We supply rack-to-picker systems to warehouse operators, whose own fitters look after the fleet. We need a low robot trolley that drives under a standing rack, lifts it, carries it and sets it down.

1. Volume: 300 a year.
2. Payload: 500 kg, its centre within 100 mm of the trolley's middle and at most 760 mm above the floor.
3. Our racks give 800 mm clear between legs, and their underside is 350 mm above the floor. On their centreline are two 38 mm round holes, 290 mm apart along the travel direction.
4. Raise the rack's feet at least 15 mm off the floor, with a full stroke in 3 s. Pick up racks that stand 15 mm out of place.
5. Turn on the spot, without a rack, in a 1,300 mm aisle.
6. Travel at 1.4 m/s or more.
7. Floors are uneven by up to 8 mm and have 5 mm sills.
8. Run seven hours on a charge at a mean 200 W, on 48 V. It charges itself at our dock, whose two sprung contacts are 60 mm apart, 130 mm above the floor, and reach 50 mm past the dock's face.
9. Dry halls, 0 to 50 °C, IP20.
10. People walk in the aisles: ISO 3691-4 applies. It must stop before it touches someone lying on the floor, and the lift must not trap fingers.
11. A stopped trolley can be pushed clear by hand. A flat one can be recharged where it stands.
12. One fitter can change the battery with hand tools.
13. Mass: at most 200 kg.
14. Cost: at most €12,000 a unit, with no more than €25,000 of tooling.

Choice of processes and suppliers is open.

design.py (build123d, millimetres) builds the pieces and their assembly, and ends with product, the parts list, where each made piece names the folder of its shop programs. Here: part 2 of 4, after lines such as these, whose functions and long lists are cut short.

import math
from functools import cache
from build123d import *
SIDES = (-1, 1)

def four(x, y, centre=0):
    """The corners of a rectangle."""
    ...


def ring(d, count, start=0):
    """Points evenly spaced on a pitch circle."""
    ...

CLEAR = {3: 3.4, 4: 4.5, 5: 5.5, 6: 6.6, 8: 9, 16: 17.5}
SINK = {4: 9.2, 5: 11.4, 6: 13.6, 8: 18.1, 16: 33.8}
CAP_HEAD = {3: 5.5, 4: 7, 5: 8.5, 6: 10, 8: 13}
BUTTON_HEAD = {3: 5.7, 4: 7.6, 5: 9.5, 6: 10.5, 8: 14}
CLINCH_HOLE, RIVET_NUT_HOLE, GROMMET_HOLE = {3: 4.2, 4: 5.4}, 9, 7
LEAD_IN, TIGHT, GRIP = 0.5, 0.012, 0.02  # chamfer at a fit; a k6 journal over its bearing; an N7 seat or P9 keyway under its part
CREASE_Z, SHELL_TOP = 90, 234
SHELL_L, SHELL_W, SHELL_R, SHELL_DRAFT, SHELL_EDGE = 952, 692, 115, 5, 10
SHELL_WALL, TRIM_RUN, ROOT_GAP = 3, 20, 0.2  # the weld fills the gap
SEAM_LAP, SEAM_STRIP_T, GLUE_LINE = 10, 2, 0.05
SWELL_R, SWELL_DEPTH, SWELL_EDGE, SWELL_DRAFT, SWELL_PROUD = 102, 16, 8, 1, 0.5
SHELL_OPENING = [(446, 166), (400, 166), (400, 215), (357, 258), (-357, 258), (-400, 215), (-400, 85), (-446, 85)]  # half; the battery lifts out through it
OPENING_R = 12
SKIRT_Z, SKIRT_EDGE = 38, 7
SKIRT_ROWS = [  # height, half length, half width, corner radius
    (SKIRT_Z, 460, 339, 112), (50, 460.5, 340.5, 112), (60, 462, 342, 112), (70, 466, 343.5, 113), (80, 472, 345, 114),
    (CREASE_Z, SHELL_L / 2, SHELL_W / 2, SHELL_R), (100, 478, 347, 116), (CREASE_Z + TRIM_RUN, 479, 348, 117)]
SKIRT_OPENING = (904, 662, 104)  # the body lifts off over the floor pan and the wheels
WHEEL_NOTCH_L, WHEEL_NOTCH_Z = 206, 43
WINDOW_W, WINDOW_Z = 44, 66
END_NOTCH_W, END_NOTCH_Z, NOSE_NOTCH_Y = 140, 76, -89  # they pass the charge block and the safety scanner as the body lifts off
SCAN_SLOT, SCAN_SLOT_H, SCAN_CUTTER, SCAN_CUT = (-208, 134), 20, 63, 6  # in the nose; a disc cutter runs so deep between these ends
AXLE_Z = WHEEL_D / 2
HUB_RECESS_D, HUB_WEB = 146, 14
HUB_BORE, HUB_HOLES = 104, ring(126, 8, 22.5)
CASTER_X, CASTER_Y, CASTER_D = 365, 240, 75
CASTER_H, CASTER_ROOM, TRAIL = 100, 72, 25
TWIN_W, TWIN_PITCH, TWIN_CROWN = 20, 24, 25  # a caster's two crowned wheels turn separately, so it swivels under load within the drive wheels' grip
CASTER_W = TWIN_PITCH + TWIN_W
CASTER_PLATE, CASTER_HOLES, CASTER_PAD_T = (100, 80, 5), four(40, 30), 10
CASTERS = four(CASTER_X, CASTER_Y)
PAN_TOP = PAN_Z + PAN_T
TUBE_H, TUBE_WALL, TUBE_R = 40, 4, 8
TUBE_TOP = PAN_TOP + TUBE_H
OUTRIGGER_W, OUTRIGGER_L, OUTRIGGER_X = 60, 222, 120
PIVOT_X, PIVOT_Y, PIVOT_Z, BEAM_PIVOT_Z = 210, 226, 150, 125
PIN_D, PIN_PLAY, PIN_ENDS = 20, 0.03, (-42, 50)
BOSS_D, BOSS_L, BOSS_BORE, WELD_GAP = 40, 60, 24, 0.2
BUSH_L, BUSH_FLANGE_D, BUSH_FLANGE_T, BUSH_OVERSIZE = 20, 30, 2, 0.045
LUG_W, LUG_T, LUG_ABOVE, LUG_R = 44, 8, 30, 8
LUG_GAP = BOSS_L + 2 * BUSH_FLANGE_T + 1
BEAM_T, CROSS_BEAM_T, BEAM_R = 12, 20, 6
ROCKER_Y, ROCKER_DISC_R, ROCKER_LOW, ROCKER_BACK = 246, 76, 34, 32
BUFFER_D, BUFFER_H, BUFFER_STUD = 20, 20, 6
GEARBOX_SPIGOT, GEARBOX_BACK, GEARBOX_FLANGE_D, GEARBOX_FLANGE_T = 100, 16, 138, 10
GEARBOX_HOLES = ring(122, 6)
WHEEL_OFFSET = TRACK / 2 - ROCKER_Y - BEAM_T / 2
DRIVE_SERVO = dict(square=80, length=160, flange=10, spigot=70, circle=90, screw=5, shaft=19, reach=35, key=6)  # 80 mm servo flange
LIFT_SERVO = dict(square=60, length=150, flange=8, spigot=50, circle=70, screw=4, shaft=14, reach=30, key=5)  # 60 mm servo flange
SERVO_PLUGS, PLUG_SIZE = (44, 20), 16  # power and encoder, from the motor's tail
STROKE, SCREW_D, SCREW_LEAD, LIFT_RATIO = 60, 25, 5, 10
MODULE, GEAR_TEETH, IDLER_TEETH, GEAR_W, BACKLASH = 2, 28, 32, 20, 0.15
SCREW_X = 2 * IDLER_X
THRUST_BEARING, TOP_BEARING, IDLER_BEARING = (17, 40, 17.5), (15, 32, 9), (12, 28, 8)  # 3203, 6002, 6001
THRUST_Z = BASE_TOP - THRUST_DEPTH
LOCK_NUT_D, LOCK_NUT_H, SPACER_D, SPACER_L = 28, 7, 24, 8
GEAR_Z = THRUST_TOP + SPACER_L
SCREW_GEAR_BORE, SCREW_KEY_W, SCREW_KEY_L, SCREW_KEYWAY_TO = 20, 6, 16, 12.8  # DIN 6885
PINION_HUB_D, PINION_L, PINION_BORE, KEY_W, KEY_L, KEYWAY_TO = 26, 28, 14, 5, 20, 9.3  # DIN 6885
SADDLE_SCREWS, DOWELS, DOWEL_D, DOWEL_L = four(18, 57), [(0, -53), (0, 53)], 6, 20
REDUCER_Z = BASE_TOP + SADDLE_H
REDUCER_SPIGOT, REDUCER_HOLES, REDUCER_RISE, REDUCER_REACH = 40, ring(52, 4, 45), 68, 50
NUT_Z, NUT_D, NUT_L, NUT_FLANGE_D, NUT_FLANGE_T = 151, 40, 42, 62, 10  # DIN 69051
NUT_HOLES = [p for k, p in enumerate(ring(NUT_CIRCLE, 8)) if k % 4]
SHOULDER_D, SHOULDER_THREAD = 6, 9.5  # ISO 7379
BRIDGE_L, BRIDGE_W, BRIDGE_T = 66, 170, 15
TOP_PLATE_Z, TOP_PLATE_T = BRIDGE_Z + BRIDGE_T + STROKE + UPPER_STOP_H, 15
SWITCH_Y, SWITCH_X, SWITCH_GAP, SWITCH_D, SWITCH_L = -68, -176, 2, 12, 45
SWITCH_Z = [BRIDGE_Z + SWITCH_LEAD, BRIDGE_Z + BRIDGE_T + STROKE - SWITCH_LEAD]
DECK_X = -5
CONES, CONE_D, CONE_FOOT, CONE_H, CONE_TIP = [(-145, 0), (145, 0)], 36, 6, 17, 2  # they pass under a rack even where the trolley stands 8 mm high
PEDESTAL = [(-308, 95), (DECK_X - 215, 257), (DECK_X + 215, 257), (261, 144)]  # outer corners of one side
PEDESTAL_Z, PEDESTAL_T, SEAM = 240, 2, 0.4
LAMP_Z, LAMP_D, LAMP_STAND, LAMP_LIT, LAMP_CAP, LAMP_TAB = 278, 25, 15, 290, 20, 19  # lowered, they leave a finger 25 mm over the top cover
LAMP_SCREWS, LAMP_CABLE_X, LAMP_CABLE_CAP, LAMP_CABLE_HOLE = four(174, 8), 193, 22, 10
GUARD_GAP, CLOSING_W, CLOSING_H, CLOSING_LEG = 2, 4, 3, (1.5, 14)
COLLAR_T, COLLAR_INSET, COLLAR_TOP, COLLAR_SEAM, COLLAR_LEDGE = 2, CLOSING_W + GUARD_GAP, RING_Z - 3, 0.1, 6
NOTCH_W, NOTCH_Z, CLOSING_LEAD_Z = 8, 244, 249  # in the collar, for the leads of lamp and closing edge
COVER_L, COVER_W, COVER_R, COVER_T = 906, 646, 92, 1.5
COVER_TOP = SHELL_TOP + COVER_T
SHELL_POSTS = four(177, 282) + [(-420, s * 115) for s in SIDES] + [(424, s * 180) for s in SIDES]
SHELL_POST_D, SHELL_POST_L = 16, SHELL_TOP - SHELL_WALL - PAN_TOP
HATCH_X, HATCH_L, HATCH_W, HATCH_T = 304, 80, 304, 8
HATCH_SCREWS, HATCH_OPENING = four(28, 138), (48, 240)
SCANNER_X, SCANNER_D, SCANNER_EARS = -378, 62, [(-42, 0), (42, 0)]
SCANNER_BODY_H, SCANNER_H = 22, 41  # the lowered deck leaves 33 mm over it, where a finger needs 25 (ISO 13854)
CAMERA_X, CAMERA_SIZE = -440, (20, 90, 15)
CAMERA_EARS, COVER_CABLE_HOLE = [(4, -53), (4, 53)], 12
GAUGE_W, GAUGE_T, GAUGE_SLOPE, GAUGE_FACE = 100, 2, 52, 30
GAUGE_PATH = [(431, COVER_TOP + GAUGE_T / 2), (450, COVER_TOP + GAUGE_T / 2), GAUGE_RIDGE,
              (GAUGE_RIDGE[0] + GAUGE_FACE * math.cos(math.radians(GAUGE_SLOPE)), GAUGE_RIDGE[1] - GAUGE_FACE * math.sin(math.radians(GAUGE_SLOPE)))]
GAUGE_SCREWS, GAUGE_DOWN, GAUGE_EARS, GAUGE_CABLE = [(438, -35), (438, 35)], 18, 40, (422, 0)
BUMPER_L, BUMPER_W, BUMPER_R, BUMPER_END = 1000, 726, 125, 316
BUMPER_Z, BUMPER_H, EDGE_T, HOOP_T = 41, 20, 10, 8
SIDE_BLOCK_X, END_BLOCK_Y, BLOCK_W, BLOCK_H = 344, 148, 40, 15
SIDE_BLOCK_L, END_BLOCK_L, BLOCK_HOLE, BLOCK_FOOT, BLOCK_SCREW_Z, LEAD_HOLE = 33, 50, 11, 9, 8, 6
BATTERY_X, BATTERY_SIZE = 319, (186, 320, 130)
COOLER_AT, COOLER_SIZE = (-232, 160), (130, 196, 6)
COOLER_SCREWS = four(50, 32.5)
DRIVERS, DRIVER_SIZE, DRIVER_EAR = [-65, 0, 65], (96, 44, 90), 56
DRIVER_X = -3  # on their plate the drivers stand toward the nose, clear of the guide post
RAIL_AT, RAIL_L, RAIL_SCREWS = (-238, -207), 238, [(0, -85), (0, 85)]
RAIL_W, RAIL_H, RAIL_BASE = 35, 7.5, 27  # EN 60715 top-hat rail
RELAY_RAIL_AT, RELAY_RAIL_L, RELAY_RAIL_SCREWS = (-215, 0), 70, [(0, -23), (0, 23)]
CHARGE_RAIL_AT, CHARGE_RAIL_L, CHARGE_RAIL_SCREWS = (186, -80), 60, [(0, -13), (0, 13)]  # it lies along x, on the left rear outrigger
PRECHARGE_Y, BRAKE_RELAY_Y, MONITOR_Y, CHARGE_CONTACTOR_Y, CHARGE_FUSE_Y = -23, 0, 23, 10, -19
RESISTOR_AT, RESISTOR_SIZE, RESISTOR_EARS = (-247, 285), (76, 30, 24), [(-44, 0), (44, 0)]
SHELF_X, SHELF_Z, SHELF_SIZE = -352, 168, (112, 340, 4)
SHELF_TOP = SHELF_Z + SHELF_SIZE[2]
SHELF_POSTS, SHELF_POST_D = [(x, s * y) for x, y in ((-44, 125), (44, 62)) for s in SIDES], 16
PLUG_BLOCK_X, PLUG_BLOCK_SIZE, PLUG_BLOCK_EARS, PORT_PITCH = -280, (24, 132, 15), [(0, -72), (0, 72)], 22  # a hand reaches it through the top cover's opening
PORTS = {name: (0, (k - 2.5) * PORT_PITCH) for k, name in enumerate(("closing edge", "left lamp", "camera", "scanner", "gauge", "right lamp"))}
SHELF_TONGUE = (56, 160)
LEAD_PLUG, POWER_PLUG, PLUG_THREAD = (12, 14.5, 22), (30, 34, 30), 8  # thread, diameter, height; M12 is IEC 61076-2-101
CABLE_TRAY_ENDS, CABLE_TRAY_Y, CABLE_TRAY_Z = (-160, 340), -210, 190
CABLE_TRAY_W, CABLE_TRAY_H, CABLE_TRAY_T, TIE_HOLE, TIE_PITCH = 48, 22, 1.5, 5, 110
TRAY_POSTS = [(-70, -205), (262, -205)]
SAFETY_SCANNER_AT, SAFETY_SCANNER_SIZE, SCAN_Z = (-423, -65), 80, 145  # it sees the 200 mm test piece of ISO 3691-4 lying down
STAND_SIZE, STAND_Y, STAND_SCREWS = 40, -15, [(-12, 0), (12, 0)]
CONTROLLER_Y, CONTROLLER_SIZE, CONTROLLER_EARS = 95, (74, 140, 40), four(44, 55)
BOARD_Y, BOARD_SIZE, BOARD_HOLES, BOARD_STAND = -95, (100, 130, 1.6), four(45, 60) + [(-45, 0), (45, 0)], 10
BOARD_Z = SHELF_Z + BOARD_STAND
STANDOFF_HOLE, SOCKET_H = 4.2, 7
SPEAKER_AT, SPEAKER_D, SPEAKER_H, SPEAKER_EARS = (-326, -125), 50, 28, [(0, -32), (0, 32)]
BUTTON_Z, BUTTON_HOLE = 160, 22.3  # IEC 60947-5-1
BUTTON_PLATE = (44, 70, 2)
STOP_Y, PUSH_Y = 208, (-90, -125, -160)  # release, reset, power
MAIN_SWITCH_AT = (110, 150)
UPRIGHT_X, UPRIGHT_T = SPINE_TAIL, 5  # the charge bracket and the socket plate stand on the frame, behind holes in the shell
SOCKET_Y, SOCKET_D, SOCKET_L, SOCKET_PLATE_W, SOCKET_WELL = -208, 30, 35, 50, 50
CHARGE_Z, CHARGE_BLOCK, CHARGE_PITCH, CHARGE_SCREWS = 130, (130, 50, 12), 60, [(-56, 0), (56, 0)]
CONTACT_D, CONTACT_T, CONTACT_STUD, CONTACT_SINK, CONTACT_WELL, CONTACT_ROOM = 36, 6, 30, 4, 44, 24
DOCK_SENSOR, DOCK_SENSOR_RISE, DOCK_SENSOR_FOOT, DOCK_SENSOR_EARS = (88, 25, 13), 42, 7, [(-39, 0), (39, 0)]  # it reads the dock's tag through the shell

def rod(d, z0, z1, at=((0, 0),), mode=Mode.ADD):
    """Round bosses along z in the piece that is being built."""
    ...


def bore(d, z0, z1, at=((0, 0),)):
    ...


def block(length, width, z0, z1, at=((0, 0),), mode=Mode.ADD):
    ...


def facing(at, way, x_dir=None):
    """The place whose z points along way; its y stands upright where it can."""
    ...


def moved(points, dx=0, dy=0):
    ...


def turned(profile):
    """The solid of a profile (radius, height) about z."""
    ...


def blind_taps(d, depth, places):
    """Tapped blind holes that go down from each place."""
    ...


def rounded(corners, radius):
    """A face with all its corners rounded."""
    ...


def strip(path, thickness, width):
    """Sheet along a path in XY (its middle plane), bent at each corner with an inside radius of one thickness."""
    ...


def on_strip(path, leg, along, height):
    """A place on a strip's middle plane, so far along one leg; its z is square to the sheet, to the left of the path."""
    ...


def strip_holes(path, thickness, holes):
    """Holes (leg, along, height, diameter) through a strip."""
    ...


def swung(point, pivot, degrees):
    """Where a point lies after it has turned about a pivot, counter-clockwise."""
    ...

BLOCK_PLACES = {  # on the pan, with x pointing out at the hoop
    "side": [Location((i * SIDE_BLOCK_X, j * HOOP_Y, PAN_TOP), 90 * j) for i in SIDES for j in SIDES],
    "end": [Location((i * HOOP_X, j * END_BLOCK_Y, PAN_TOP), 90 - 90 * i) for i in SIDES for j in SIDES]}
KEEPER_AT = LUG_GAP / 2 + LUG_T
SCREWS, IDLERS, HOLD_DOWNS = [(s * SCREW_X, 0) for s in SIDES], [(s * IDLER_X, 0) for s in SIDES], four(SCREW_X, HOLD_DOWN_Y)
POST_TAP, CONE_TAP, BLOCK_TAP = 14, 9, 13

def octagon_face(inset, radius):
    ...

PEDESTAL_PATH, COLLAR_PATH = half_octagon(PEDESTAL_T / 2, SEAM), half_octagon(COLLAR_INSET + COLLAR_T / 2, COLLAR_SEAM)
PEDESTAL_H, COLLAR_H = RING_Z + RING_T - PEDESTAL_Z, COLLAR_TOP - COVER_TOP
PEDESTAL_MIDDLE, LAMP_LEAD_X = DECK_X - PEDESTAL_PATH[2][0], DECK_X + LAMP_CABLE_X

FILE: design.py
def make_locating_cone():
    with BuildPart() as piece:
        with BuildSketch(Plane.XZ):
            Polygon((0, 0), (CONE_D / 2, 0), (CONE_D / 2, CONE_FOOT), (CONE_TIP / 2, CONE_H), (0, CONE_H), align=None)
        revolve(axis=Axis.Z)
        blind_taps(8, CONE_TAP, [facing((0, 0, 0), (0, 0, -1))])
    return piece.part


# ---------------------------------------------------------------- Shell, covers and bumpers

def end_wall(end, y, z):
    """A place on the outside of the shell's nose (-1) or tail (1), with z pointing outward."""
    lean = math.radians(SHELL_DRAFT)
    return facing((end * (SHELL_L / 2 - (z - CREASE_Z) * math.tan(lean)), y, z), (end * math.cos(lean), 0, math.sin(lean)))


# Stop buttons and main switch sit in the shell, 25 proud, and lift off with it; their tips lie behind the face of the safety edges.
*STOP_PLACES, MAIN_SWITCH = PLATED_PLACES = [end_wall(-1, STOP_Y, BUTTON_Z), end_wall(1, STOP_Y, BUTTON_Z), end_wall(1, *MAIN_SWITCH_AT)]
PUSH_PLACES = [end_wall(1, y, BUTTON_Z) for y in PUSH_Y]
CHARGE_PLACE = facing((UPRIGHT_X + UPRIGHT_T, 0, CHARGE_Z), (1, 0, 0))
SOCKET_PLACE = facing((UPRIGHT_X, SOCKET_Y, BUTTON_Z), (1, 0, 0))
CONTACTS = [(s * CHARGE_PITCH / 2, 0) for s in SIDES]
SHELL_WALL_HOLES = ([(p, BUTTON_HOLE) for p in PLATED_PLACES + PUSH_PLACES] + [(end_wall(1, SOCKET_Y, BUTTON_Z), SOCKET_WELL)]
                    + [(end_wall(1, y, CHARGE_Z), CONTACT_WELL) for y, _ in CONTACTS])
SCAN_CUTTER_X = end_wall(-1, 0, SCAN_Z).position.X + SCAN_CUT - SCAN_CUTTER / 2
SHELL_SCREW_HOLE = 8  # lets the plastic grow


@cache
def shell_body(wall=0):
    """The shell's skin, or with a wall its inside, run on below the crease."""
    grow = TRIM_RUN * math.tan(math.radians(SHELL_DRAFT)) - wall
    lean = math.radians(SWELL_DRAFT)
    with BuildPart() as body:
        with BuildSketch(Plane.XY.offset(CREASE_Z - TRIM_RUN)):
            RectangleRounded(SHELL_L + 2 * grow, SHELL_W + 2 * grow, SHELL_R + grow)
        extrude(amount=SHELL_TOP - wall - CREASE_Z + TRIM_RUN, taper=SHELL_DRAFT)
        fillet(body.edges().group_by(Axis.Z)[-1], SHELL_EDGE - wall)
        for s in SIDES:
            y = SHELL_W / 2 - (AXLE_Z - CREASE_Z) * math.tan(math.radians(SHELL_DRAFT)) + SWELL_PROUD
            face = Plane((0, s * y, AXLE_Z), x_dir=(1, 0, 0), z_dir=(0, s * math.cos(lean), math.sin(lean)))
            with BuildPart(mode=Mode.PRIVATE) as swelling:
                with BuildSketch(face.offset(-SWELL_DEPTH)):
                    Circle(SWELL_R + SWELL_DEPTH - wall * math.sqrt(2))
                extrude(amount=SWELL_DEPTH - wall, taper=45)
                fillet(swelling.edges().filter_by(GeomType.CIRCLE).sort_by(SortBy.RADIUS)[0], SWELL_EDGE - wall)
                split(bisect_by=Plane.XY.offset(CREASE_Z))
            add(swelling.part)
    return body.part


def shell_opening():
    return rounded(SHELL_OPENING + [(x, -y) for x, y in reversed(SHELL_OPENING)], OPENING_R)


def make_shell():
    with BuildPart() as piece:
        add(shell_body())
        add(shell_body(SHELL_WALL), mode=Mode.SUBTRACT)
        split(bisect_by=Plane.XY.offset(CREASE_Z))
        extrude(Pos(0, 0, SHELL_TOP) * shell_opening(), 2 * SHELL_WALL, both=True, mode=Mode.SUBTRACT)
        bore(SHELL_SCREW_HOLE, SHELL_TOP - 2 * SHELL_WALL, SHELL_TOP, SHELL_POSTS)
        for place, d in SHELL_WALL_HOLES:
            with Locations(place):
                Cylinder(d / 2, 4 * SHELL_WALL, mode=Mode.SUBTRACT)
        with BuildSketch(Plane.XY.offset(SCAN_Z)):
            with Locations((SCAN_CUTTER_X, sum(SCAN_SLOT) / 2)):
                SlotCenterToCenter(SCAN_SLOT[1] - SCAN_SLOT[0], SCAN_CUTTER, rotation=90)
        extrude(amount=SCAN_SLOT_H / 2, both=True, mode=Mode.SUBTRACT)
    return piece.part


def skirt_section(k, wall):
    """The height, length, width and corner radius of a row of the skirt, so far inside its skin."""
    z, x, y, r = SKIRT_ROWS[k]
    below, above = SKIRT_ROWS[max(k - 1, 0)], SKIRT_ROWS[min(k + 1, len(SKIRT_ROWS) - 1)]
    dx, dy = (wall * math.hypot(1, (above[i] - below[i]) / (above[0] - below[0])) for i in (1, 2))
    return z, 2 * (x - dx), 2 * (y - dy), r - dy


@cache
def skirt_body(wall=0, ease=0):
    """The skirt's skin, or with a wall its inside, run on above the crease; ease rounds its lower edge more."""
    with BuildPart() as body:
        for z, *outline in (skirt_section(k, wall) for k in range(len(SKIRT_ROWS))):
            with BuildSketch(Plane.XY.offset(z)):
                RectangleRounded(*outline)
        loft()
        if wall:
            split(bisect_by=Plane.XY.offset(SKIRT_Z + wall))
        fillet(body.edges().group_by(Axis.Z)[0], SKIRT_EDGE - wall + ease)
    return body.part


def skirt_opening():
    with BuildSketch() as face:
        RectangleRounded(*SKIRT_OPENING)
    return face.sketch


def make_skirt():
    with BuildPart() as piece:
        add(skirt_body())
        add(skirt_body(SHELL_WALL), mode=Mode.SUBTRACT)
        split(bisect_by=Plane.XY.offset(CREASE_Z - ROOT_GAP), keep=Keep.BOTTOM)
        extrude(Pos(0, 0, SKIRT_Z) * skirt_opening(), SKIRT_EDGE, both=True, mode=Mode.SUBTRACT)
        block(WHEEL_NOTCH_L, BUMPER_W, 0, WHEEL_NOTCH_Z, mode=Mode.SUBTRACT)
        block(WINDOW_W, BUMPER_W, 0, WINDOW_Z, [(s * SIDE_BLOCK_X, 0) for s in SIDES], Mode.SUBTRACT)
        block(BUMPER_L, WINDOW_W, 0, WINDOW_Z, [(0, s * END_BLOCK_Y) for s in SIDES], Mode.SUBTRACT)
        block(BUMPER_L, END_NOTCH_W, 0, END_NOTCH_Z, [(BUMPER_L / 2, 0), (-BUMPER_L / 2, NOSE_NOTCH_Y)], Mode.SUBTRACT)
    return piece.part


def make_seam_strip():
    """Bought by the metre, warmed and cemented behind the crease; it laps shell and skirt, and lines them up for the weld."""
    heights = [row[0] for row in SKIRT_ROWS]
    with BuildPart() as piece:
        for wall, mode in ((SHELL_WALL + GLUE_LINE, Mode.ADD), (SHELL_WALL + GLUE_LINE + SEAM_STRIP_T, Mode.SUBTRACT)):
            inset = wall + SEAM_LAP * math.tan(math.radians(SHELL_DRAFT))
            rows = [skirt_section(heights.index(z), wall) for z in (CREASE_Z - SEAM_LAP, CREASE_Z)]
            for z, *outline in rows + [(CREASE_Z + SEAM_LAP, SHELL_L - 2 * inset, SHELL_W - 2 * inset, SHELL_R - inset)]:
                with BuildSketch(Plane.XY.offset(z)):
                    RectangleRounded(*outline)
            loft(ruled=True, mode=mode)
    return piece.part


COVER_NUTS = moved(SCANNER_EARS, SCANNER_X) + moved(CAMERA_EARS, CAMERA_X) + GAUGE_SCREWS + moved(HATCH_SCREWS, HATCH_X)
COVER_CABLES = [(SCANNER_X, 0), (CAMERA_X + 3, -25)]


def make_top_cover():
    with BuildPart() as piece:
        with BuildSketch():
            RectangleRounded(COVER_L, COVER_W, COVER_R)
            add(octagon_face(COLLAR_INSET + COLLAR_T + COLLAR_LEDGE, BEAM_R), mode=Mode.SUBTRACT)
            with Locations((HATCH_X, 0)):
                RectangleRounded(*HATCH_OPENING, BEAM_R, mode=Mode.SUBTRACT)
        extrude(amount=COVER_T)
        for d, at in ((CLEAR[5], SHELL_POSTS), (CLINCH_HOLE[4], COVER_NUTS), (COVER_CABLE_HOLE, COVER_CABLES), (GROMMET_HOLE, [GAUGE_CABLE])):
            bore(d, 0, COVER_T, at)
    return piece.part


def make_right_collar():
    """Welded along its foot to the top cover, and at both ends to the other half; the notch passes the pedestal's leads."""
    with BuildPart() as piece:
        add(strip(COLLAR_PATH, COLLAR_T, COLLAR_H))
        block(NOTCH_W, 2 * COLLAR_T, NOTCH_Z - COVER_TOP, COLLAR_H, [(LAMP_LEAD_X, COLLAR_PATH[2][1])], Mode.SUBTRACT)
    return piece.part


def make_left_collar():
    return mirror(make_right_collar(), Plane.XZ)


def make_hatch():
    with BuildPart() as piece:
        with BuildSketch():
            RectangleRounded(HATCH_L, HATCH_W, 2)
        extrude(amount=HATCH_T)
        with Locations(*[(x, y, HATCH_T) for x, y in HATCH_SCREWS]):
            CounterSinkHole(CLEAR[4] / 2, SINK[4] / 2, counter_sink_angle=90)
    return piece.part


GAUGE_HOLES = ([(0, x - GAUGE_PATH[0][0], GAUGE_W / 2 + y, CLEAR[4]) for x, y in GAUGE_SCREWS]
               + [(2, GAUGE_DOWN, GAUGE_W / 2 + s * GAUGE_EARS, CLINCH_HOLE[3]) for s in SIDES]
               + [(2, GAUGE_DOWN, GAUGE_W / 2, 8), (1, 10, GAUGE_W / 2, GROMMET_HOLE)])


def make_gauge_bracket():
    with BuildPart() as piece:
        add(strip(GAUGE_PATH, GAUGE_T, GAUGE_W))
        strip_holes(GAUGE_PATH, GAUGE_T, GAUGE_HOLES)
    return piece.part


def spacer_post(d, length):
    with BuildPart() as piece:
        rod(d, 0, length)
        chamfer(piece.edges().filter_by(GeomType.CIRCLE), LEAD_IN)
        blind_taps(5, POST_TAP, [Pos(0, 0, length), facing((0, 0, 0), (0, 0, -1))])
    return piece.part


def make_shell_post():
    return spacer_post(SHELL_POST_D, SHELL_POST_L)


def make_shelf_post():
    return spacer_post(SHELF_POST_D, SHELF_Z - PAN_TOP)


def make_tray_post():
    return spacer_post(SHELF_POST_D, CABLE_TRAY_Z - PAN_TOP)


def hoop_band(inset, thickness):
    """A band round the tail, so far inside the bumper's outline."""
    with BuildPart() as band:
        with BuildSketch():
            for depth, mode in ((inset, Mode.ADD), (inset + thickness, Mode.SUBTRACT)):
                RectangleRounded(BUMPER_L - 2 * depth, BUMPER_W - 2 * depth, BUMPER_R - depth, mode=mode)
            split(bisect_by=Plane.YZ.offset(BUMPER_END))
        extrude(amount=BUMPER_H)
    return band.part


HOOP_SCREWS = [Pos(0, 0, -BUMPER_Z) * place * facing((HOOP_T, s * BLOCK_HOLE, BLOCK_SCREW_Z), (1, 0, 0))
               for place in BLOCK_PLACES["side"][2:] + BLOCK_PLACES["end"][2:] for s in SIDES]


HOOP_LEADS = [Pos(0, 0, -BUMPER_Z) * place * facing((HOOP_T, 0, BLOCK_SCREW_Z), (1, 0, 0)) for place in BLOCK_PLACES["end"][2:]]


def make_bumper_hoop():
    with BuildPart() as piece:
        add(hoop_band(EDGE_T, HOOP_T))
        with Locations(*HOOP_SCREWS):
            CounterSinkHole(CLEAR[5] / 2, SINK[5] / 2, 2 * HOOP_T, 90)
        with Locations(*HOOP_LEADS):
            Hole(LEAD_HOLE / 2, 2 * HOOP_T)
    return piece.part


def bumper_block(length):
    with BuildPart() as piece:
        block(length, BLOCK_W, 0, BLOCK_H, [(-length / 2, 0)])
        bore(CLEAR[5], 0, BLOCK_H, [(BLOCK_FOOT - length, s * BLOCK_HOLE) for s in SIDES])
        blind_taps(5, BLOCK_TAP, [facing((0, s * BLOCK_HOLE, BLOCK_SCREW_Z), (1, 0, 0)) for s in SIDES])
    return piece.part


def make_side_block():
    return bumper_block(SIDE_BLOCK_L)


def make_end_block():
    """Drilled through for the lead of the safety edge."""
    with BuildPart() as piece:
        add(bumper_block(END_BLOCK_L))
        with Locations(facing((0, 0, BLOCK_SCREW_Z), (1, 0, 0))):
            Hole(LEAD_HOLE / 2)
    return piece.part


# ---------------------------------------------------------------- Electrics

DRIVER_SCREWS = [(DRIVER_X + s * DRIVER_EAR, y) for y in DRIVERS for s in SIDES]


def make_cooling_plate():
    with BuildPart() as piece:
        with BuildSketch():
            RectangleRounded(*COOLER_SIZE[:2], BEAM_R)
        extrude(amount=COOLER_SIZE[2])
        bore(CLEAR[5], 0, COOLER_SIZE[2], COOLER_SCREWS)
        bore(4, 0, COOLER_SIZE[2], DRIVER_SCREWS)
    return piece.part


SHELF_TAPS = moved(CONTROLLER_EARS, 0, CONTROLLER_Y) + moved(PLUG_BLOCK_EARS, PLUG_BLOCK_X - SHELF_X)


def make_controller_shelf():
    """Its tongue carries the plug block."""
    with BuildPart() as piece:
        with BuildSketch():
            RectangleRounded(*SHELF_SIZE[:2], BEAM_R)
            with Locations((PLUG_BLOCK_X + PLUG_BLOCK_SIZE[0] / 2 - SHELF_X, 0)):
                RectangleRounded(*SHELF_TONGUE, BEAM_R, align=(Align.MAX, Align.CENTER))
        extrude(amount=SHELF_SIZE[2])
        for d, at in ((CLEAR[5], SHELF_POSTS), (4, SHELF_TAPS), (STANDOFF_HOLE, moved(BOARD_HOLES, 0, BOARD_Y))):
            bore(d, 0, SHELF_SIZE[2], at)
    return piece.part


CABLE_TRAY_L, CABLE_TRAY_FLOOR = CABLE_TRAY_ENDS[1] - CABLE_TRAY_ENDS[0], CABLE_TRAY_W - CABLE_TRAY_T
CABLE_TRAY_PATH = [(s * CABLE_TRAY_FLOOR / 2, z) for s, z in ((-1, CABLE_TRAY_H), (-1, CABLE_TRAY_T / 2), (1, CABLE_TRAY_T / 2), (1, CABLE_TRAY_H))]
CABLE_TRAY_HOLES = ([(1, CABLE_TRAY_FLOOR / 2 + y - CABLE_TRAY_Y, x - CABLE_TRAY_ENDS[0], CLEAR[5]) for x, y in TRAY_POSTS]
                    + [(1, CABLE_TRAY_FLOOR / 2 + s * 13, CABLE_TRAY_L / 2 + k * TIE_PITCH, TIE_HOLE) for k in range(-2, 3) for s in SIDES])


def make_cable_tray():
    """A channel with pairs of holes for cable ties."""
    with BuildPart() as piece:
        add(strip(CABLE_TRAY_PATH, CABLE_TRAY_T, CABLE_TRAY_L))
        strip_holes(CABLE_TRAY_PATH, CABLE_TRAY_T, CABLE_TRAY_HOLES)
    return piece.part


def make_scanner_stand():
    """As high as the spine, which takes the safety scanner's far corner."""
    with BuildPart() as piece:
        block(STAND_SIZE, STAND_SIZE, 0, TUBE_H)
        bore(CLEAR[5], 0, TUBE_H, STAND_SCREWS)
    return piece.part


BOARD_R, BOARD_HOLE_D = 3, 3.2


def make_io_board():
    with BuildPart() as piece:
        with BuildSketch():
            RectangleRounded(*BOARD_SIZE[:2], BOARD_R)
        extrude(amount=BOARD_SIZE[2])
        bore(BOARD_HOLE_D, 0, BOARD_SIZE[2], BOARD_HOLES)
    return piece.part


def upright_face(width, z, above):
    """The outline of a plate that stands on the floor pan, about the height z."""
    with BuildSketch() as face:
        with Locations((0, above)):
            Rectangle(width, z + above - PAN_TOP, align=(Align.CENTER, Align.MAX))
        fillet(face.vertices().group_by(Axis.Y)[-1], LUG_R)
    return face.sketch


def make_button_plate():
    """Clamped behind the shell's wall; it spreads a blow on a stop button, or the turn of the main switch."""
    with BuildPart() as piece:
        with BuildSketch():
            RectangleRounded(*BUTTON_PLATE[:2], BEAM_R)
        extrude(amount=BUTTON_PLATE[2])
        bore(BUTTON_HOLE, 0, BUTTON_PLATE[2])
    return piece.part


def make_socket_plate():
    with BuildPart() as piece:
        extrude(upright_face(SOCKET_PLATE_W, BUTTON_Z, SOCKET_PLATE_W / 2), UPRIGHT_T)
        bore(SOCKET_D + 0.5, 0, UPRIGHT_T)
    return piece.part


DOCK_SENSOR_SCREWS = moved(DOCK_SENSOR_EARS, 0, DOCK_SENSOR_RISE)


def make_charge_bracket():
    """Takes the dock's push into the end of the spine."""
    with BuildPart() as piece:
        extrude(upright_face(CHARGE_BLOCK[0], CHARGE_Z, DOCK_SENSOR_RISE + DOCK_SENSOR[1] / 2), UPRIGHT_T)
        bore(CONTACT_ROOM, 0, UPRIGHT_T, CONTACTS)
        bore(5, 0, UPRIGHT_T, CHARGE_SCREWS)
        bore(4, 0, UPRIGHT_T, DOCK_SENSOR_SCREWS)
    return piece.part


def make_charge_block():
    with BuildPart() as piece:
        with BuildSketch():
            RectangleRounded(*CHARGE_BLOCK[:2], LUG_R)
        extrude(amount=CHARGE_BLOCK[2])
        with Locations(*[(x, y, CHARGE_BLOCK[2]) for x, y in CONTACTS]):
            CounterBoreHole(CLEAR[8] / 2, (CONTACT_D + 1) / 2, CONTACT_SINK)
        bore(CLEAR[5], 0, CHARGE_BLOCK[2], CHARGE_SCREWS)
    return piece.part


def make_charge_contact():
    with BuildPart() as piece:
        rod(CONTACT_D, 0, CONTACT_T)
        rod(8, -CONTACT_STUD, 0)
        chamfer(piece.edges().group_by(Axis.Z)[0] + piece.edges().group_by(Axis.Z)[-1], 2 * LEAD_IN)
    return piece.part


# ---------------------------------------------------------------- Bought parts

def hexagon(flats, z0, z1, mode=Mode.ADD):
    with BuildPart(mode=Mode.PRIVATE) as prism:
        with BuildSketch(Plane.XY.offset(z0)):
            RegularPolygon(flats / 2, 6, major_radius=False)
        extrude(amount=z1 - z0)
    add(prism.part, mode=mode)


@cache
def make_cap_screw(d, length):
    with BuildPart() as piece:
        rod(CAP_HEAD[d], 0, d)
        rod(d, -length, 0)
        chamfer(piece.edges().group_by(Axis.Z)[0] + piece.edges().group_by(Axis.Z)[-1], d / 10)
        hexagon(0.8 * d, 0.45 * d, d, Mode.SUBTRACT)
    return piece.part


@cache
def make_button_screw(d, length):
    r, h = BUTTON_HEAD[d] / 2, 0.55 * d
    with BuildPart() as piece:
        with BuildSketch(Plane.XZ):
            with BuildLine():
                Polyline((0.42 * d, h), (0, h), (0, -length), (0.4 * d, -length), (d / 2, d / 10 - length), (d / 2, 0), (r, 0), (r, 0.15 * h))
                RadiusArc((r, 0.15 * h), (0.42 * d, h), -1.2 * r)
            make_face()
        revolve(axis=Axis.Z)
        hexagon(0.6 * d, 0.3 * h, h, Mode.SUBTRACT)
    return piece.part


@cache
def make_sunk_screw(d, length):
    head = 2.24 * d if d < 16 else 2.1 * d
    with BuildPart() as piece:
        add(turned([(0, 0), (0, -length), (0.4 * d, -length), (d / 2, d / 10 - length), (d / 2, (d - head) / 2), (head / 2, 0)]))
        hexagon(0.6 * d, -0.4 * d, 0, Mode.SUBTRACT)
    return piece.part


def make_shoulder_screw(length):
    with BuildPart() as piece:
        rod(10, 0, 4.5)
        rod(SHOULDER_D - 0.02, -length, 0)
        rod(5, -length - SHOULDER_THREAD, -length)
        chamfer(piece.edges().group_by(Axis.Z)[0] + piece.edges().group_by(Axis.Z)[-1], LEAD_IN)
        hexagon(3, 2, 4.5, Mode.SUBTRACT)
    return piece.part


@cache
def make_nut(d, flats, height):
    with BuildPart() as piece:
        hexagon(flats, 0, height)
        bore(d, 0, height)
    return piece.part


@cache
def make_ring(inner, outer, height):
    """A washer, a plain bush or the ring of a bearing."""
    with BuildPart() as piece:
        rod(outer, 0, height)
        bore(inner, 0, height)
    return piece.part


def make_inner_ring(d, outer, width):
    return make_ring(d, d + 0.32 * (outer - d), width)


def make_outer_ring(d, outer, width):
    return make_ring(d + 0.32 * (outer - d) + 0.1, outer, width)


def make_pivot_bush():
    with BuildPart() as piece:
        rod(BUSH_FLANGE_D, 0, BUSH_FLANGE_T)
        rod(BOSS_BORE + BUSH_OVERSIZE, -BUSH_L, 0)
        bore(PIN_D + PIN_PLAY, -BUSH_L, BUSH_FLANGE_T)
    return piece.part

def make_buffer(d=BUFFER_D, height=BUFFER_H):
    with BuildPart() as piece:
        rod(d, 0, height)
        fillet(piece.edges().group_by(Axis.Z)[-1], 2)
        rod(BUFFER_STUD, -10, 0)
    return piece.part


def make_dowel():
    with BuildPart() as piece:
        rod(DOWEL_D, 0, DOWEL_L)
        chamfer(piece.edges().filter_by(GeomType.CIRCLE), 0.6)
    return piece.part


def make_clinch_nut(d):
    body, height = {3: (6.3, 1.5), 4: (7.9, 2)}[d]
    with BuildPart() as piece:
        rod(body, 0, height)
        rod(CLINCH_HOLE[d], -0.9, 0)
        bore(d, -0.9, height)
    return piece.part


def make_grommet():
    """For sheet up to 2 mm, whose middle lies on z = 0."""
    with BuildPart() as piece:
        rod(GROMMET_HOLE, -1, 1)
        for s in SIDES:
            rod(GROMMET_HOLE + 2.5, s, s * 2.5)
        bore(4.5, -2.5, 2.5)
    return piece.part


def make_caster_plate():
    with BuildPart() as piece:
        with BuildSketch(Plane.XY.offset(CASTER_H - CASTER_PLATE[2])):
            RectangleRounded(*CASTER_PLATE[:2], LUG_R)
        extrude(amount=CASTER_PLATE[2])
        bore(CLEAR[8], 0, CASTER_H, CASTER_HOLES)
        rod(60, 86, CASTER_H - CASTER_PLATE[2])
    return piece.part


def make_caster_fork():
    axle = (TRAIL, CASTER_D / 2)
    with BuildPart() as piece:
        rod(72, 80, 94)
        bore(60.1, 85.9, 94)
        for s in SIDES:
            with BuildSketch(Plane.XZ.offset(s * (CASTER_W / 2 + 3))):
                with Locations(axle):
                    Circle(14)
                Polygon(swung((TRAIL - 14, axle[1]), axle, 40), (TRAIL + 14, axle[1]), (23, 82), (-23, 82), align=None)
            extrude(amount=2, both=True)
        with Locations(facing((TRAIL, 0, axle[1]), (0, 1, 0))):
            Cylinder(6, CASTER_W + 16)
            Cylinder(9, TWIN_PITCH - TWIN_W - 2)
    return piece.part


def make_caster_wheel():
    with BuildPart() as piece:
        with BuildSketch(Plane.XZ):
            with Locations((CASTER_D / 2 - TWIN_CROWN, 0)):
                Circle(TWIN_CROWN)
            Rectangle(CASTER_D, TWIN_W, align=(Align.MIN, Align.CENTER), mode=Mode.INTERSECT)
        revolve(axis=Axis.Z)
        for s in SIDES:
            bore(52, s * (TWIN_W / 2 - 2), s * TWIN_W / 2)
        rod(28, -TWIN_W / 2 - 0.9, TWIN_W / 2 + 0.9)
        bore(12.1, -TWIN_W, TWIN_W)
    return piece.part


def servo_holes(servo):
    return ring(servo["circle"], 4, 45)


def make_servo(square, length, flange, spigot, circle, screw, shaft, **rotor):
    """Case with brake, encoder and two plugs on +y; the flange's face lies on z = 0."""
    with BuildPart() as piece:
        with BuildSketch():
            RectangleRounded(square, square, square / 16)
        extrude(amount=-flange)
        with BuildSketch(Plane.XY.offset(-flange)) as body:
            Rectangle(square, square)
            chamfer(body.vertices(), square / 5)
            with Locations(*ring(circle, 4, 45)):
                Circle(CAP_HEAD[screw] / 2 + 2, mode=Mode.SUBTRACT)
        extrude(amount=flange - length + 30)
        rod(square - 4, -length, 30 - length)
        rod(spigot - 0.04, 0, 3)
        for z in SERVO_PLUGS:
            block(PLUG_SIZE + 8, PLUG_SIZE + 4, z - length - PLUG_SIZE / 2, z - length + PLUG_SIZE / 2, [(0, square / 2 + PLUG_SIZE / 2 - 2)])
        bore(CLEAR[screw], -flange, 0, ring(circle, 4, 45))
        bore(shaft + 1.1, -20, 3)
        bore(square / 2 + 0.6, 45 - length, -20)
    return piece.part


def make_rotor(square, length, shaft, reach, key, **case):
    with BuildPart() as piece:
        rod(square / 2, 45.2 - length, -20.2)
        rod(shaft + 1, -20.2, 2)
        rod(shaft - 0.02, 2, reach)
        block(key, key - 0.02, 8, reach - 2, [(shaft / 2 - 0.5, 0)])
    return piece.part


WHEEL_FLANGE = WHEEL_OFFSET - HUB_WEB / 2


def make_wheel_gearbox():
    with BuildPart() as piece:
        rod(GEARBOX_SPIGOT - 0.04, -GEARBOX_BACK, 0)
        rod(GEARBOX_FLANGE_D, 0, GEARBOX_FLANGE_T)
        rod(90, GEARBOX_FLANGE_T, 52)
        bore(DRIVE_SERVO["spigot"], -GEARBOX_BACK, 4 - GEARBOX_BACK)
        bore(34.1, -GEARBOX_BACK, 52)
        bore(38.1, DRIVE_SERVO["reach"] - GEARBOX_BACK + 4.95, DRIVE_SERVO["reach"] - GEARBOX_BACK + 15.05)
        bore(8, 0, GEARBOX_FLANGE_T, GEARBOX_HOLES)
        bore(5, -GEARBOX_BACK, 13 - GEARBOX_BACK, servo_holes(DRIVE_SERVO))
    return piece.part


def make_wheel_gearbox_output():
    with BuildPart() as piece:
        rod(112, GEARBOX_FLANGE_T + 1, WHEEL_FLANGE - 16)
        rod(HUB_RECESS_D - 4, WHEEL_FLANGE - 16, WHEEL_FLANGE)
        rod(HUB_BORE - 0.04, WHEEL_FLANGE, 66)
        chamfer(piece.edges().group_by(Axis.Z)[-1], 2)
        bore(90.1, 0, 52.1)
        bore(8, WHEEL_FLANGE - 16, WHEEL_FLANGE, HUB_HOLES)
    return piece.part


def make_gearbox_input(servo, d, length):
    """The sun shaft, keyed to the motor's shaft (DIN 6885); z = 0 is the motor's face."""
    with BuildPart() as piece:
        rod(d, 5, length)
        rod(d + 4, servo["reach"] + 5, servo["reach"] + 15)
        bore(servo["shaft"], 5, servo["reach"] + 1)
        block(servo["key"], servo["key"], 5, servo["reach"] + 1, [(servo["shaft"] / 2 - 0.2, 0)], Mode.SUBTRACT)
    return piece.part


REDUCER_INPUT = facing((0, REDUCER_REACH, REDUCER_RISE), (0, -1, 0), (0, 0, 1))  # the motor's face, its plugs toward the nose


def make_lift_reducer():
    square = LIFT_SERVO["square"]
    with BuildPart() as piece:
        rod(REDUCER_SPIGOT - 0.04, -3, 0)
        rod(square, 0, REDUCER_RISE)
        block(square + 2, REDUCER_REACH + 31, REDUCER_RISE - 31, REDUCER_RISE + 31, [(0, (REDUCER_REACH - 31) / 2)])
        fillet(piece.edges().filter_by(Axis.Y), 4)
        bore(17.1, -3, REDUCER_RISE - 12)
        bore(5, 0, 10, REDUCER_HOLES)
        with Locations(REDUCER_INPUT):
            bore(LIFT_SERVO["spigot"], 0, 4)
            bore(24.1, 0, REDUCER_REACH + 10.1)
            bore(28.1, LIFT_SERVO["reach"] + 4.95, LIFT_SERVO["reach"] + 15.05)
            bore(4, 0, 11, servo_holes(LIFT_SERVO))
    return piece.part


PINION_DROP = GEAR_Z - REDUCER_Z
KEY_X, SCREW_KEY_X = PINION_BORE / 2 - 3, SCREW_GEAR_BORE / 2 - 3.5


def make_key(width=KEY_W, length=KEY_L):
    """Lies along z, standing out toward +x (DIN 6885 A)."""
    with BuildPart() as piece:
        with BuildSketch(Plane.YZ):
            SlotOverall(length, width, rotation=90)
        extrude(amount=width)
    return piece.part


def make_lift_reducer_output():
    with BuildPart() as piece:
        rod(17, PINION_DROP + PINION_L, REDUCER_RISE - 14.5)
        rod(8, REDUCER_RISE - 14.5, REDUCER_RISE - 12.5)
        rod(PINION_BORE - 0.02, PINION_DROP + 0.5, PINION_DROP + PINION_L)
        bore(5, PINION_DROP, PINION_DROP + 14)
        add(Pos(KEY_X, 0, PINION_DROP + PINION_L / 2) * make_key(KEY_W - GRIP), mode=Mode.SUBTRACT)
    return piece.part


TOP_BEARING_Z, SCREW_FOOT, SCREW_THREAD_TOP = TOP_PLATE_Z + 0.5, THRUST_Z - LOCK_NUT_H - 1, THRUST_Z + 1.5


def make_ball_screw():
    """Rolled, and supplied with its ends machined. The lock nut clamps bearing, spacer and gear against the thread's shoulder."""
    with BuildPart() as piece:
        rod(THRUST_BEARING[0], SCREW_FOOT, SCREW_THREAD_TOP)
        rod(THRUST_BEARING[0] + TIGHT, SCREW_THREAD_TOP, GEAR_Z + 0.5)
        rod(SCREW_GEAR_BORE - 0.02, GEAR_Z + 0.5, GEAR_Z + GEAR_W)
        rod(SCREW_D, GEAR_Z + GEAR_W, TOP_PLATE_Z - 0.5)
        rod(TOP_BEARING[0] + 4, TOP_PLATE_Z - 0.5, TOP_BEARING_Z)
        rod(TOP_BEARING[0] + TIGHT, TOP_BEARING_Z, TOP_BEARING_Z + TOP_BEARING[2])
        chamfer(piece.edges().group_by(Axis.Z)[0] + piece.edges().group_by(Axis.Z)[-1], LEAD_IN)
        add(Pos(SCREW_KEY_X, 0, GEAR_Z + GEAR_W / 2) * make_key(SCREW_KEY_W - GRIP, SCREW_KEY_L), mode=Mode.SUBTRACT)
    return piece.part


def make_lock_nut():
    """Slotted for a hook spanner; its face, on z = 0, bears on the inner ring alone."""
    with BuildPart() as piece:
        rod(LOCK_NUT_D, 0, LOCK_NUT_H)
        chamfer(piece.edges().group_by(Axis.Z)[0], (LOCK_NUT_D - SPACER_D) / 2)
        with PolarLocations(LOCK_NUT_D / 2, 4):
            Box(3, 4, 2 * LOCK_NUT_H, mode=Mode.SUBTRACT)
        bore(THRUST_BEARING[0], 0, LOCK_NUT_H)
    return piece.part


def make_ball_nut():
    with BuildPart() as piece:
        with BuildSketch():
            Circle(NUT_FLANGE_D / 2)
            Rectangle(48, NUT_FLANGE_D, mode=Mode.INTERSECT)
        extrude(amount=NUT_FLANGE_T)
        rod(NUT_D, NUT_FLANGE_T, NUT_L)
        bore(SCREW_D + 0.1, 0, NUT_L)
        bore(CLEAR[6], 0, NUT_FLANGE_T, NUT_HOLES)
    return piece.part


def make_limit_switch():
    with BuildPart() as piece:
        rod(SWITCH_D, -SWITCH_L + 6, 0)
        rod(9, -SWITCH_L, -SWITCH_L + 6)
    return piece.part


def make_lamp_body():
    """Back, end caps, ribbed tabs and cable cap; it stands on z = 0 and lies along x."""
    end = LAMP_LIT / 2 + LAMP_CAP
    with BuildPart() as piece:
        block(2 * end, 16, 0, 2)
        block(28, 34, 0, 2)
        for s in SIDES:
            with BuildSketch(Plane.YZ.offset(s * LAMP_LIT / 2)):
                with Locations((0, LAMP_STAND)):
                    Circle(LAMP_STAND - 1)
                Rectangle(2 * LAMP_STAND - 2, LAMP_STAND, align=(Align.CENTER, Align.MIN))
            extrude(amount=s * LAMP_CAP)
            with BuildSketch():
                with Locations((s * end, 0)):
                    RectangleRounded(2 * LAMP_TAB, 2 * LAMP_STAND, 7)
            extrude(amount=4)
            with BuildSketch(Plane.XZ):
                Polygon((s * end, 4), (s * (end + LAMP_TAB), 4), (s * (end + LAMP_TAB), 10), (s * end, 22), align=None)
            extrude(amount=2.5, both=True)
        with BuildPart(mode=Mode.PRIVATE) as cap:
            rod(LAMP_CABLE_CAP, 0, 14, [(LAMP_CABLE_X, 0)])
            fillet(cap.edges().group_by(Axis.Z)[-1], 7)
        add(cap.part)
        bore(CLEAR[3], 0, 4, LAMP_SCREWS)
        add(make_lamp_tube(), mode=Mode.SUBTRACT)
    return piece.part


def make_lamp_tube():
    with BuildPart() as piece:
        with BuildSketch(Plane.YZ):
            with Locations((0, LAMP_STAND)):
                Circle(LAMP_D / 2)
        extrude(amount=(LAMP_LIT + LAMP_CAP) / 2, both=True)
    return piece.part


EAR_T = 3


def make_scanner_foot():
    with BuildPart() as piece:
        with BuildSketch():
            SlotOverall(100, 20)
        extrude(amount=EAR_T + 3)
        bore(SCANNER_D, 0, EAR_T + 3)
        rod(SCANNER_D, 0, 1)
        bore(CLEAR[4], 0, EAR_T + 3, SCANNER_EARS)
    return piece.part


def make_scanner():
    with BuildPart() as piece:
        rod(SCANNER_D, 1, SCANNER_BODY_H)
        chamfer(piece.edges().group_by(Axis.Z)[-1], 1)
    return piece.part


def make_scanner_window():
    with BuildPart() as piece:
        with BuildSketch(Plane.XY.offset(SCANNER_BODY_H)):
            Circle(SCANNER_D / 2 - 2)
        extrude(amount=SCANNER_H - SCANNER_BODY_H, taper=8)
        fillet(piece.edges().group_by(Axis.Z)[-1], 3)
    return piece.part


SCAN_WINDOW_Z, SCANNER_TAP = SCAN_Z - SCAN_SLOT_H / 2 - TUBE_TOP, 12


def make_safety_scanner():
    with BuildPart() as piece:
        block(SAFETY_SCANNER_SIZE, SAFETY_SCANNER_SIZE, 0, SCAN_WINDOW_Z)
        fillet(piece.edges().filter_by(Axis.Z), 8)
        bore(5, 0, SCANNER_TAP, moved(STAND_SCREWS, 0, STAND_Y))
    return piece.part


def make_safety_scanner_window():
    with BuildPart() as piece:
        with BuildSketch(Plane.XY.offset(SCAN_WINDOW_Z)):
            Circle(SAFETY_SCANNER_SIZE / 2 - 8)
        extrude(amount=SAFETY_SCANNER_SIZE - SCAN_WINDOW_Z, taper=-10)
        fillet(piece.edges().group_by(Axis.Z)[-1], 2)
    return piece.part


def make_dock_sensor():
    length, width, height = DOCK_SENSOR
    with BuildPart() as piece:
        block(length, width, 0, DOCK_SENSOR_FOOT)
        block(length - 20, width, DOCK_SENSOR_FOOT, height)
        bore(CLEAR[4], 0, DOCK_SENSOR_FOOT, DOCK_SENSOR_EARS)
    return piece.part


def make_camera():
    length, width, height = CAMERA_SIZE
    with BuildPart() as piece:
        block(length, width, 0, height)
        fillet(piece.edges().filter_by(Axis.Y).group_by(Axis.Z)[-1], 3)
        block(12, width + 28, 0, EAR_T, [(CAMERA_EARS[0][0], 0)])
        bore(CLEAR[4], 0, EAR_T, CAMERA_EARS)
        with Locations(facing((-length / 2, 0, 6.5), (-1, 0, 0))):
            bore(8, -1.5, 0, [(-28, 0), (0, 0), (28, 0)])
    return piece.part


def make_gauge():
    with BuildPart() as piece:
        with BuildSketch():
            RectangleRounded(24, 2 * GAUGE_EARS + 18, 3)
        extrude(amount=2)
        block(20, 2 * GAUGE_EARS - 12, 2, 6)
        bore(CLEAR[3], 0, 2, [(0, s * GAUGE_EARS) for s in SIDES])
    return piece.part


def make_safety_edge():
    with BuildPart() as piece:
        add(hoop_band(0, EDGE_T))
        outer = [e for e in piece.edges() if e.length > 2 * BUMPER_H and (
            abs(e.center().Y) > BUMPER_W / 2 - 1 or e.center().X > BUMPER_L / 2 - 1 or e.geom_type == GeomType.CIRCLE and e.radius > BUMPER_R - 1)]
        fillet(outer, 8)
    return piece.part


def make_closing_edge():
    """A hollow bulb under the pedestal's foot, and a leg that is glued to the pedestal's inside; z = 0 is the foot."""
    leg_t, leg_h = CLOSING_LEG
    with BuildPart() as piece:
        for outer, inner, rise in ((0, CLOSING_W, -CLOSING_H), (PEDESTAL_T, PEDESTAL_T + leg_t, leg_h)):
            for inset, mode in ((outer, Mode.ADD), (inner, Mode.SUBTRACT)):
                extrude(octagon_face(inset, max(2 * PEDESTAL_T - inset, 0.5)), rise, dir=(0, 0, 1), mode=mode)
    return piece.part


BATTERY_PLUG, BATTERY_SWITCH, HANDLE_SIZE, HANDLE_BAR = (-15, -95), (-15, 75), (116, 46), 8


def make_battery():
    """With a handle folded down on each end."""
    length, width, height = BATTERY_SIZE
    with BuildPart() as piece:
        block(length, width, 0, height)
        fillet(piece.edges().filter_by(Axis.Z), 6)
        chamfer(piece.edges().group_by(Axis.Z)[0] + piece.edges().group_by(Axis.Z)[-1], 2)
        block(40, 50, height, height + 13, [BATTERY_PLUG])
        rod(36, height, height + 5, [BATTERY_SWITCH])
        block(32, 8, height + 5, height + 12, [BATTERY_SWITCH])
        for s in SIDES:
            with BuildSketch(Plane((0, s * width / 2, height - 10 - HANDLE_SIZE[1] / 2), x_dir=(1, 0, 0), z_dir=(0, s, 0))):
                RectangleRounded(*HANDLE_SIZE, 1.5 * HANDLE_BAR)
                offset(amount=-HANDLE_BAR, mode=Mode.SUBTRACT)
            extrude(amount=HANDLE_BAR)
    return piece.part


TERMINAL_H = 8


def make_driver():
    length, width, height = DRIVER_SIZE
    with BuildPart() as piece:
        block(length, width, 0, height)
        block(length, 4, 10, height - 6, [(0, width / 2 - 2)], Mode.SUBTRACT)
        block(3, 4, 10, height - 6, [(x, width / 2 - 2) for x in range(-45, 46, 9)])
        block(2 * DRIVER_EAR + 12, width - 10, 0, EAR_T)
        block(length - 8, 14, height, height + TERMINAL_H, [(0, -8)])
        block(length - 8, 10, height, height + TERMINAL_H, [(0, 10)])
        bore(CLEAR[4], 0, EAR_T, [(s * DRIVER_EAR, 0) for s in SIDES])
    return piece.part


def make_rail(length, screws):
    with BuildPart() as piece:
        block(RAIL_BASE, length, 0, RAIL_H)
        block(RAIL_W, length, RAIL_H - 1, RAIL_H)
        block(RAIL_BASE - 2, length, 1, RAIL_H, mode=Mode.SUBTRACT)
        bore(CLEAR[4], 0, 1, screws)
    return piece.part


def make_braking_resistor():
    length, width, height = RESISTOR_SIZE
    with BuildPart() as piece:
        block(length, width, 0, height)
        block(length, 2, height - 4, height, [(0, y) for y in (-10, -5, 5, 10)], Mode.SUBTRACT)
        block(length + 24, width, 0, EAR_T)
        bore(CLEAR[4], 0, EAR_T, RESISTOR_EARS)
    return piece.part


TERMINAL_STEP = 18


def make_rail_unit(length, width, height):
    """A housing that snaps on the rail, with a terminal step at each end; z = 0 is the rail's top."""
    with BuildPart() as piece:
        block(length, width, -3, height)
        block(2 * TERMINAL_STEP, width, height - TERMINAL_STEP, height, [(s * length / 2, 0) for s in SIDES], Mode.SUBTRACT)
        block(RAIL_W + 0.1, width, -1.05, 0, mode=Mode.SUBTRACT)
        block(RAIL_W - 1.2, width, -3, -1.05, mode=Mode.SUBTRACT)
    return piece.part


def make_controller():
    length, width, height = CONTROLLER_SIZE
    with BuildPart() as piece:
        block(length, width, 0, height)
        block(2, width - 50, height - 5, height, [(x, 20) for x in range(-30, 31, 6)], Mode.SUBTRACT)
        block(14, 14, 0, EAR_T, CONTROLLER_EARS)
        block(length - 10, 10, 12, 26, [(0, -width / 2 - 5)])
        bore(CLEAR[4], 0, EAR_T, CONTROLLER_EARS)
    return piece.part


def make_speaker():
    with BuildPart() as piece:
        with BuildSketch():
            SlotOverall(76, 14, rotation=90)
        extrude(amount=EAR_T)
        rod(SPEAKER_D, 0, SPEAKER_H)
        chamfer(piece.edges().group_by(Axis.Z)[-1], 8)
        bore(SPEAKER_D - 8, 0, 4)
        bore(CLEAR[4], 0, EAR_T, SPEAKER_EARS)
    return piece.part


def make_antenna():
    with BuildPart() as piece:
        with BuildSketch():
            RectangleRounded(80, 20, 3)
        extrude(amount=-4)
    return piece.part


LUG_PALM, LUG_REACH, LUG_BARREL = 1.5, 26, 8


def make_cable_lug():
    """Its barrel points along -y."""
    with BuildPart() as piece:
        rod(16, 0, LUG_PALM)
        block(LUG_BARREL, 14, 0, LUG_PALM, [(0, -7)])
        with BuildSketch(Plane.XZ.offset(12)):
            with Locations((0, LUG_BARREL / 2 + 0.1)):
                Circle(LUG_BARREL / 2)
        extrude(amount=LUG_REACH - 12)
        bore(8.4, 0, LUG_PALM)
    return piece.part


def make_stop_button():
    with BuildPart() as piece:
        rod(40, 14, 25)
        fillet(piece.edges().group_by(Axis.Z)[-1], 5)
        rod(30, 0, 7)
        rod(22, -16, 14)
    return piece.part


def make_push_button():
    with BuildPart() as piece:
        rod(26, 0, 3)
        chamfer(piece.edges().group_by(Axis.Z)[-1], 1)
        bore(18, 2, 3)
        rod(22, -16, 0)
    return piece.part


CONTACT_BLOCK_L, MAIN_SWITCH_SIZE = 30, (36, 50, 45)
BUTTON_SOCKET = facing((0, 15, 7.5 - CONTACT_BLOCK_L), (0, 1, 0))
SWITCH_SOCKET = facing((0, MAIN_SWITCH_SIZE[1] / 2, -MAIN_SWITCH_SIZE[2] / 2), (0, 1, 0))


def make_contact_block():
    """The fixing collar of a button, with its contacts and a socket on top."""
    with BuildPart() as piece:
        rod(30, -15, 0)
        block(22, 30, -CONTACT_BLOCK_L, -15)
        bore(22, -14, 0)
        with Locations(BUTTON_SOCKET):
            rod(LEAD_PLUG[0], 0, PLUG_THREAD)
    return piece.part


def make_main_switch():
    width, height, depth = MAIN_SWITCH_SIZE
    with BuildPart() as piece:
        block(width, height, -depth, 0)
        fillet(piece.edges().filter_by(Axis.Z), 3)
        bore(22, -14, 0)
        with Locations(SWITCH_SOCKET):
            rod(POWER_PLUG[0], 0, PLUG_THREAD)
    return piece.part


def make_plug(thread, d, height):
    """Keyed, and held on its socket by a coupling ring."""
    with BuildPart() as piece:
        rod(d, 0, height)
        chamfer(piece.edges().group_by(Axis.Z)[-1], 2)
        bore(thread, 0, PLUG_THREAD + 1)
    return piece.part


def make_plug_block():
    width, length, height = PLUG_BLOCK_SIZE
    with BuildPart() as piece:
        block(width, length, 0, height)
        block(12, 2 * PLUG_BLOCK_EARS[1][1] + 12, 0, EAR_T)
        rod(LEAD_PLUG[0], height, height + PLUG_THREAD, PORTS.values())
        bore(CLEAR[4], 0, EAR_T, PLUG_BLOCK_EARS)
    return piece.part


def make_charging_socket():
    """Two power contacts and four pilot contacts, all sunk out of a finger's reach."""
    with BuildPart() as piece:
        rod(SOCKET_D + 8, 0, 5)
        chamfer(piece.edges().group_by(Axis.Z)[-1], 1)
        rod(SOCKET_D, -SOCKET_L, 0)
        bore(5, -15, 5, ring(14, 2))
        bore(2.5, -15, 5, four(3, 8))
    return piece.part


def make_main_switch_knob():
    """Its grip has an eye for a padlock."""
    with BuildPart() as piece:
        rod(40, 0, 8)
        block(10, 38, 8, 24)
        rod(22, -16, 0)
        with Locations(facing((0, 0, 17), (1, 0, 0))):
            Cylinder(4, 10, mode=Mode.SUBTRACT)
    return piece.part


# ---------------------------------------------------------------- Places

UP, DOWN, NOSE, TAIL, LEFT, RIGHT = (0, 0, 1), (0, 0, -1), (-1, 0, 0), (1, 0, 0), (0, -1, 0), (0, 1, 0)


def at(points, z=0, way=UP):
    return [facing((x, y, z), way) for x, y in points]


def on(frames, places):
    return [frame * place for frame in frames for place in places]


def copies(piece, places):
    return [place * piece for place in places]


DRIVES = [facing((0, s * (ROCKER_Y + BEAM_T / 2), AXLE_Z), (0, s, 0)) for s in SIDES]
MOTORS, WHEELS = on(DRIVES, [Pos(0, 0, -GEARBOX_BACK)]), on(DRIVES, [Pos(0, 0, WHEEL_OFFSET)])
PIVOTS = [facing((PIVOT_X, s * PIVOT_Y, PIVOT_Z), (0, s, 0)) for s in SIDES] + [facing((-CASTER_X, 0, BEAM_PIVOT_Z), NOSE)]
LUG_PAIR = [Pos(0, 0, LUG_GAP / 2), Pos(0, 0, -KEEPER_AT)]
CASTER_MOUNTS = [Location((x, y), 90) for x, y in CASTERS]
CASTER_WHEELS = at([(x + TRAIL, y - s * math.copysign(TWIN_PITCH / 2, y)) for s in SIDES for x, y in CASTERS], CASTER_D / 2, RIGHT)  # the outer four, then the inner
REDUCER = Pos(0, 0, REDUCER_Z)
LIFT_MOTOR = REDUCER * REDUCER_INPUT
SWITCHES = [facing((-SCREW_X - BRIDGE_L / 2 - SWITCH_GAP, SWITCH_Y, z), TAIL) for z in SWITCH_Z]
LAMPS = [facing((DECK_X, s * PEDESTAL[1][1], LAMP_Z), (0, s, 0), TAIL) for s in SIDES]
BUMPERS = [Location((0, 0, BUMPER_Z), turn) for turn in (180, 0)]
COOLER, RAIL, RESISTOR, SHELF = Pos(*COOLER_AT, PAN_TOP), Pos(*RAIL_AT, PAN_TOP), Pos(*RESISTOR_AT, PAN_TOP), Pos(SHELF_X, 0, SHELF_Z)
RELAY_RAIL, CHARGE_RAIL = Pos(*RELAY_RAIL_AT, TUBE_TOP), Location((*CHARGE_RAIL_AT, TUBE_TOP), 90)
PLUG_BLOCK, SAFETY_SCANNER = Pos(PLUG_BLOCK_X, 0, SHELF_TOP), Pos(*SAFETY_SCANNER_AT, TUBE_TOP)
*STOP_BACKS, MAIN_SWITCH_BACK = PLATE_BACKS = on(PLATED_PLACES, [Pos(0, 0, -SHELL_WALL - BUTTON_PLATE[2])])
PUSH_BACKS = on(PUSH_PLACES, [Pos(0, 0, -SHELL_WALL)])
BUTTON_PLUGS, BLOCK_PLUGS = on(STOP_BACKS + PUSH_BACKS, [BUTTON_SOCKET]), on([PLUG_BLOCK], at(PORTS.values(), PLUG_BLOCK_SIZE[2]))
CONTROLLER, BOARD = Pos(SHELF_X, CONTROLLER_Y, SHELF_TOP), Pos(SHELF_X, BOARD_Y, BOARD_Z)
SCANNER, CAMERA, HATCH = (Pos(x, 0, COVER_TOP) for x in (SCANNER_X, CAMERA_X, HATCH_X))
GAUGE_BRACKET = Plane.XZ.offset(-GAUGE_W / 2).location
GAUGE = GAUGE_BRACKET * on_strip(GAUGE_PATH, 2, GAUGE_DOWN, GAUGE_W / 2) * Pos(0, 0, GAUGE_T / 2)
IDLER_BEARINGS = [Pos(x, y, GEAR_Z + k * IDLER_BEARING[2]) for x, y in IDLERS for k in (0, 1)]
IDLER_CAP, END_WASHER_T, WASHER_T, NUT_H = GEAR_Z + 2 * IDLER_BEARING[2], 3, 1.6, 6.8
CABLE_LUGS = on([CHARGE_PLACE], at(CONTACTS, -WASHER_T - NUT_H, DOWN))
TOE_STOPS = [(-OUTRIGGER_X, s * ROCKER_Y) for s in SIDES]


def on_rail(*ys):
    return [Pos(RAIL_AT[0], y, PAN_TOP + RAIL_H) for y in ys]


PRECHARGE, BRAKE_RELAY, MONITOR = (RELAY_RAIL * Pos(0, y, RAIL_H) for y in (PRECHARGE_Y, BRAKE_RELAY_Y, MONITOR_Y))
CHARGE_CONTACTOR, CHARGE_FUSE_HOLDER = (CHARGE_RAIL * Pos(0, y, RAIL_H) for y in (CHARGE_CONTACTOR_Y, CHARGE_FUSE_Y))
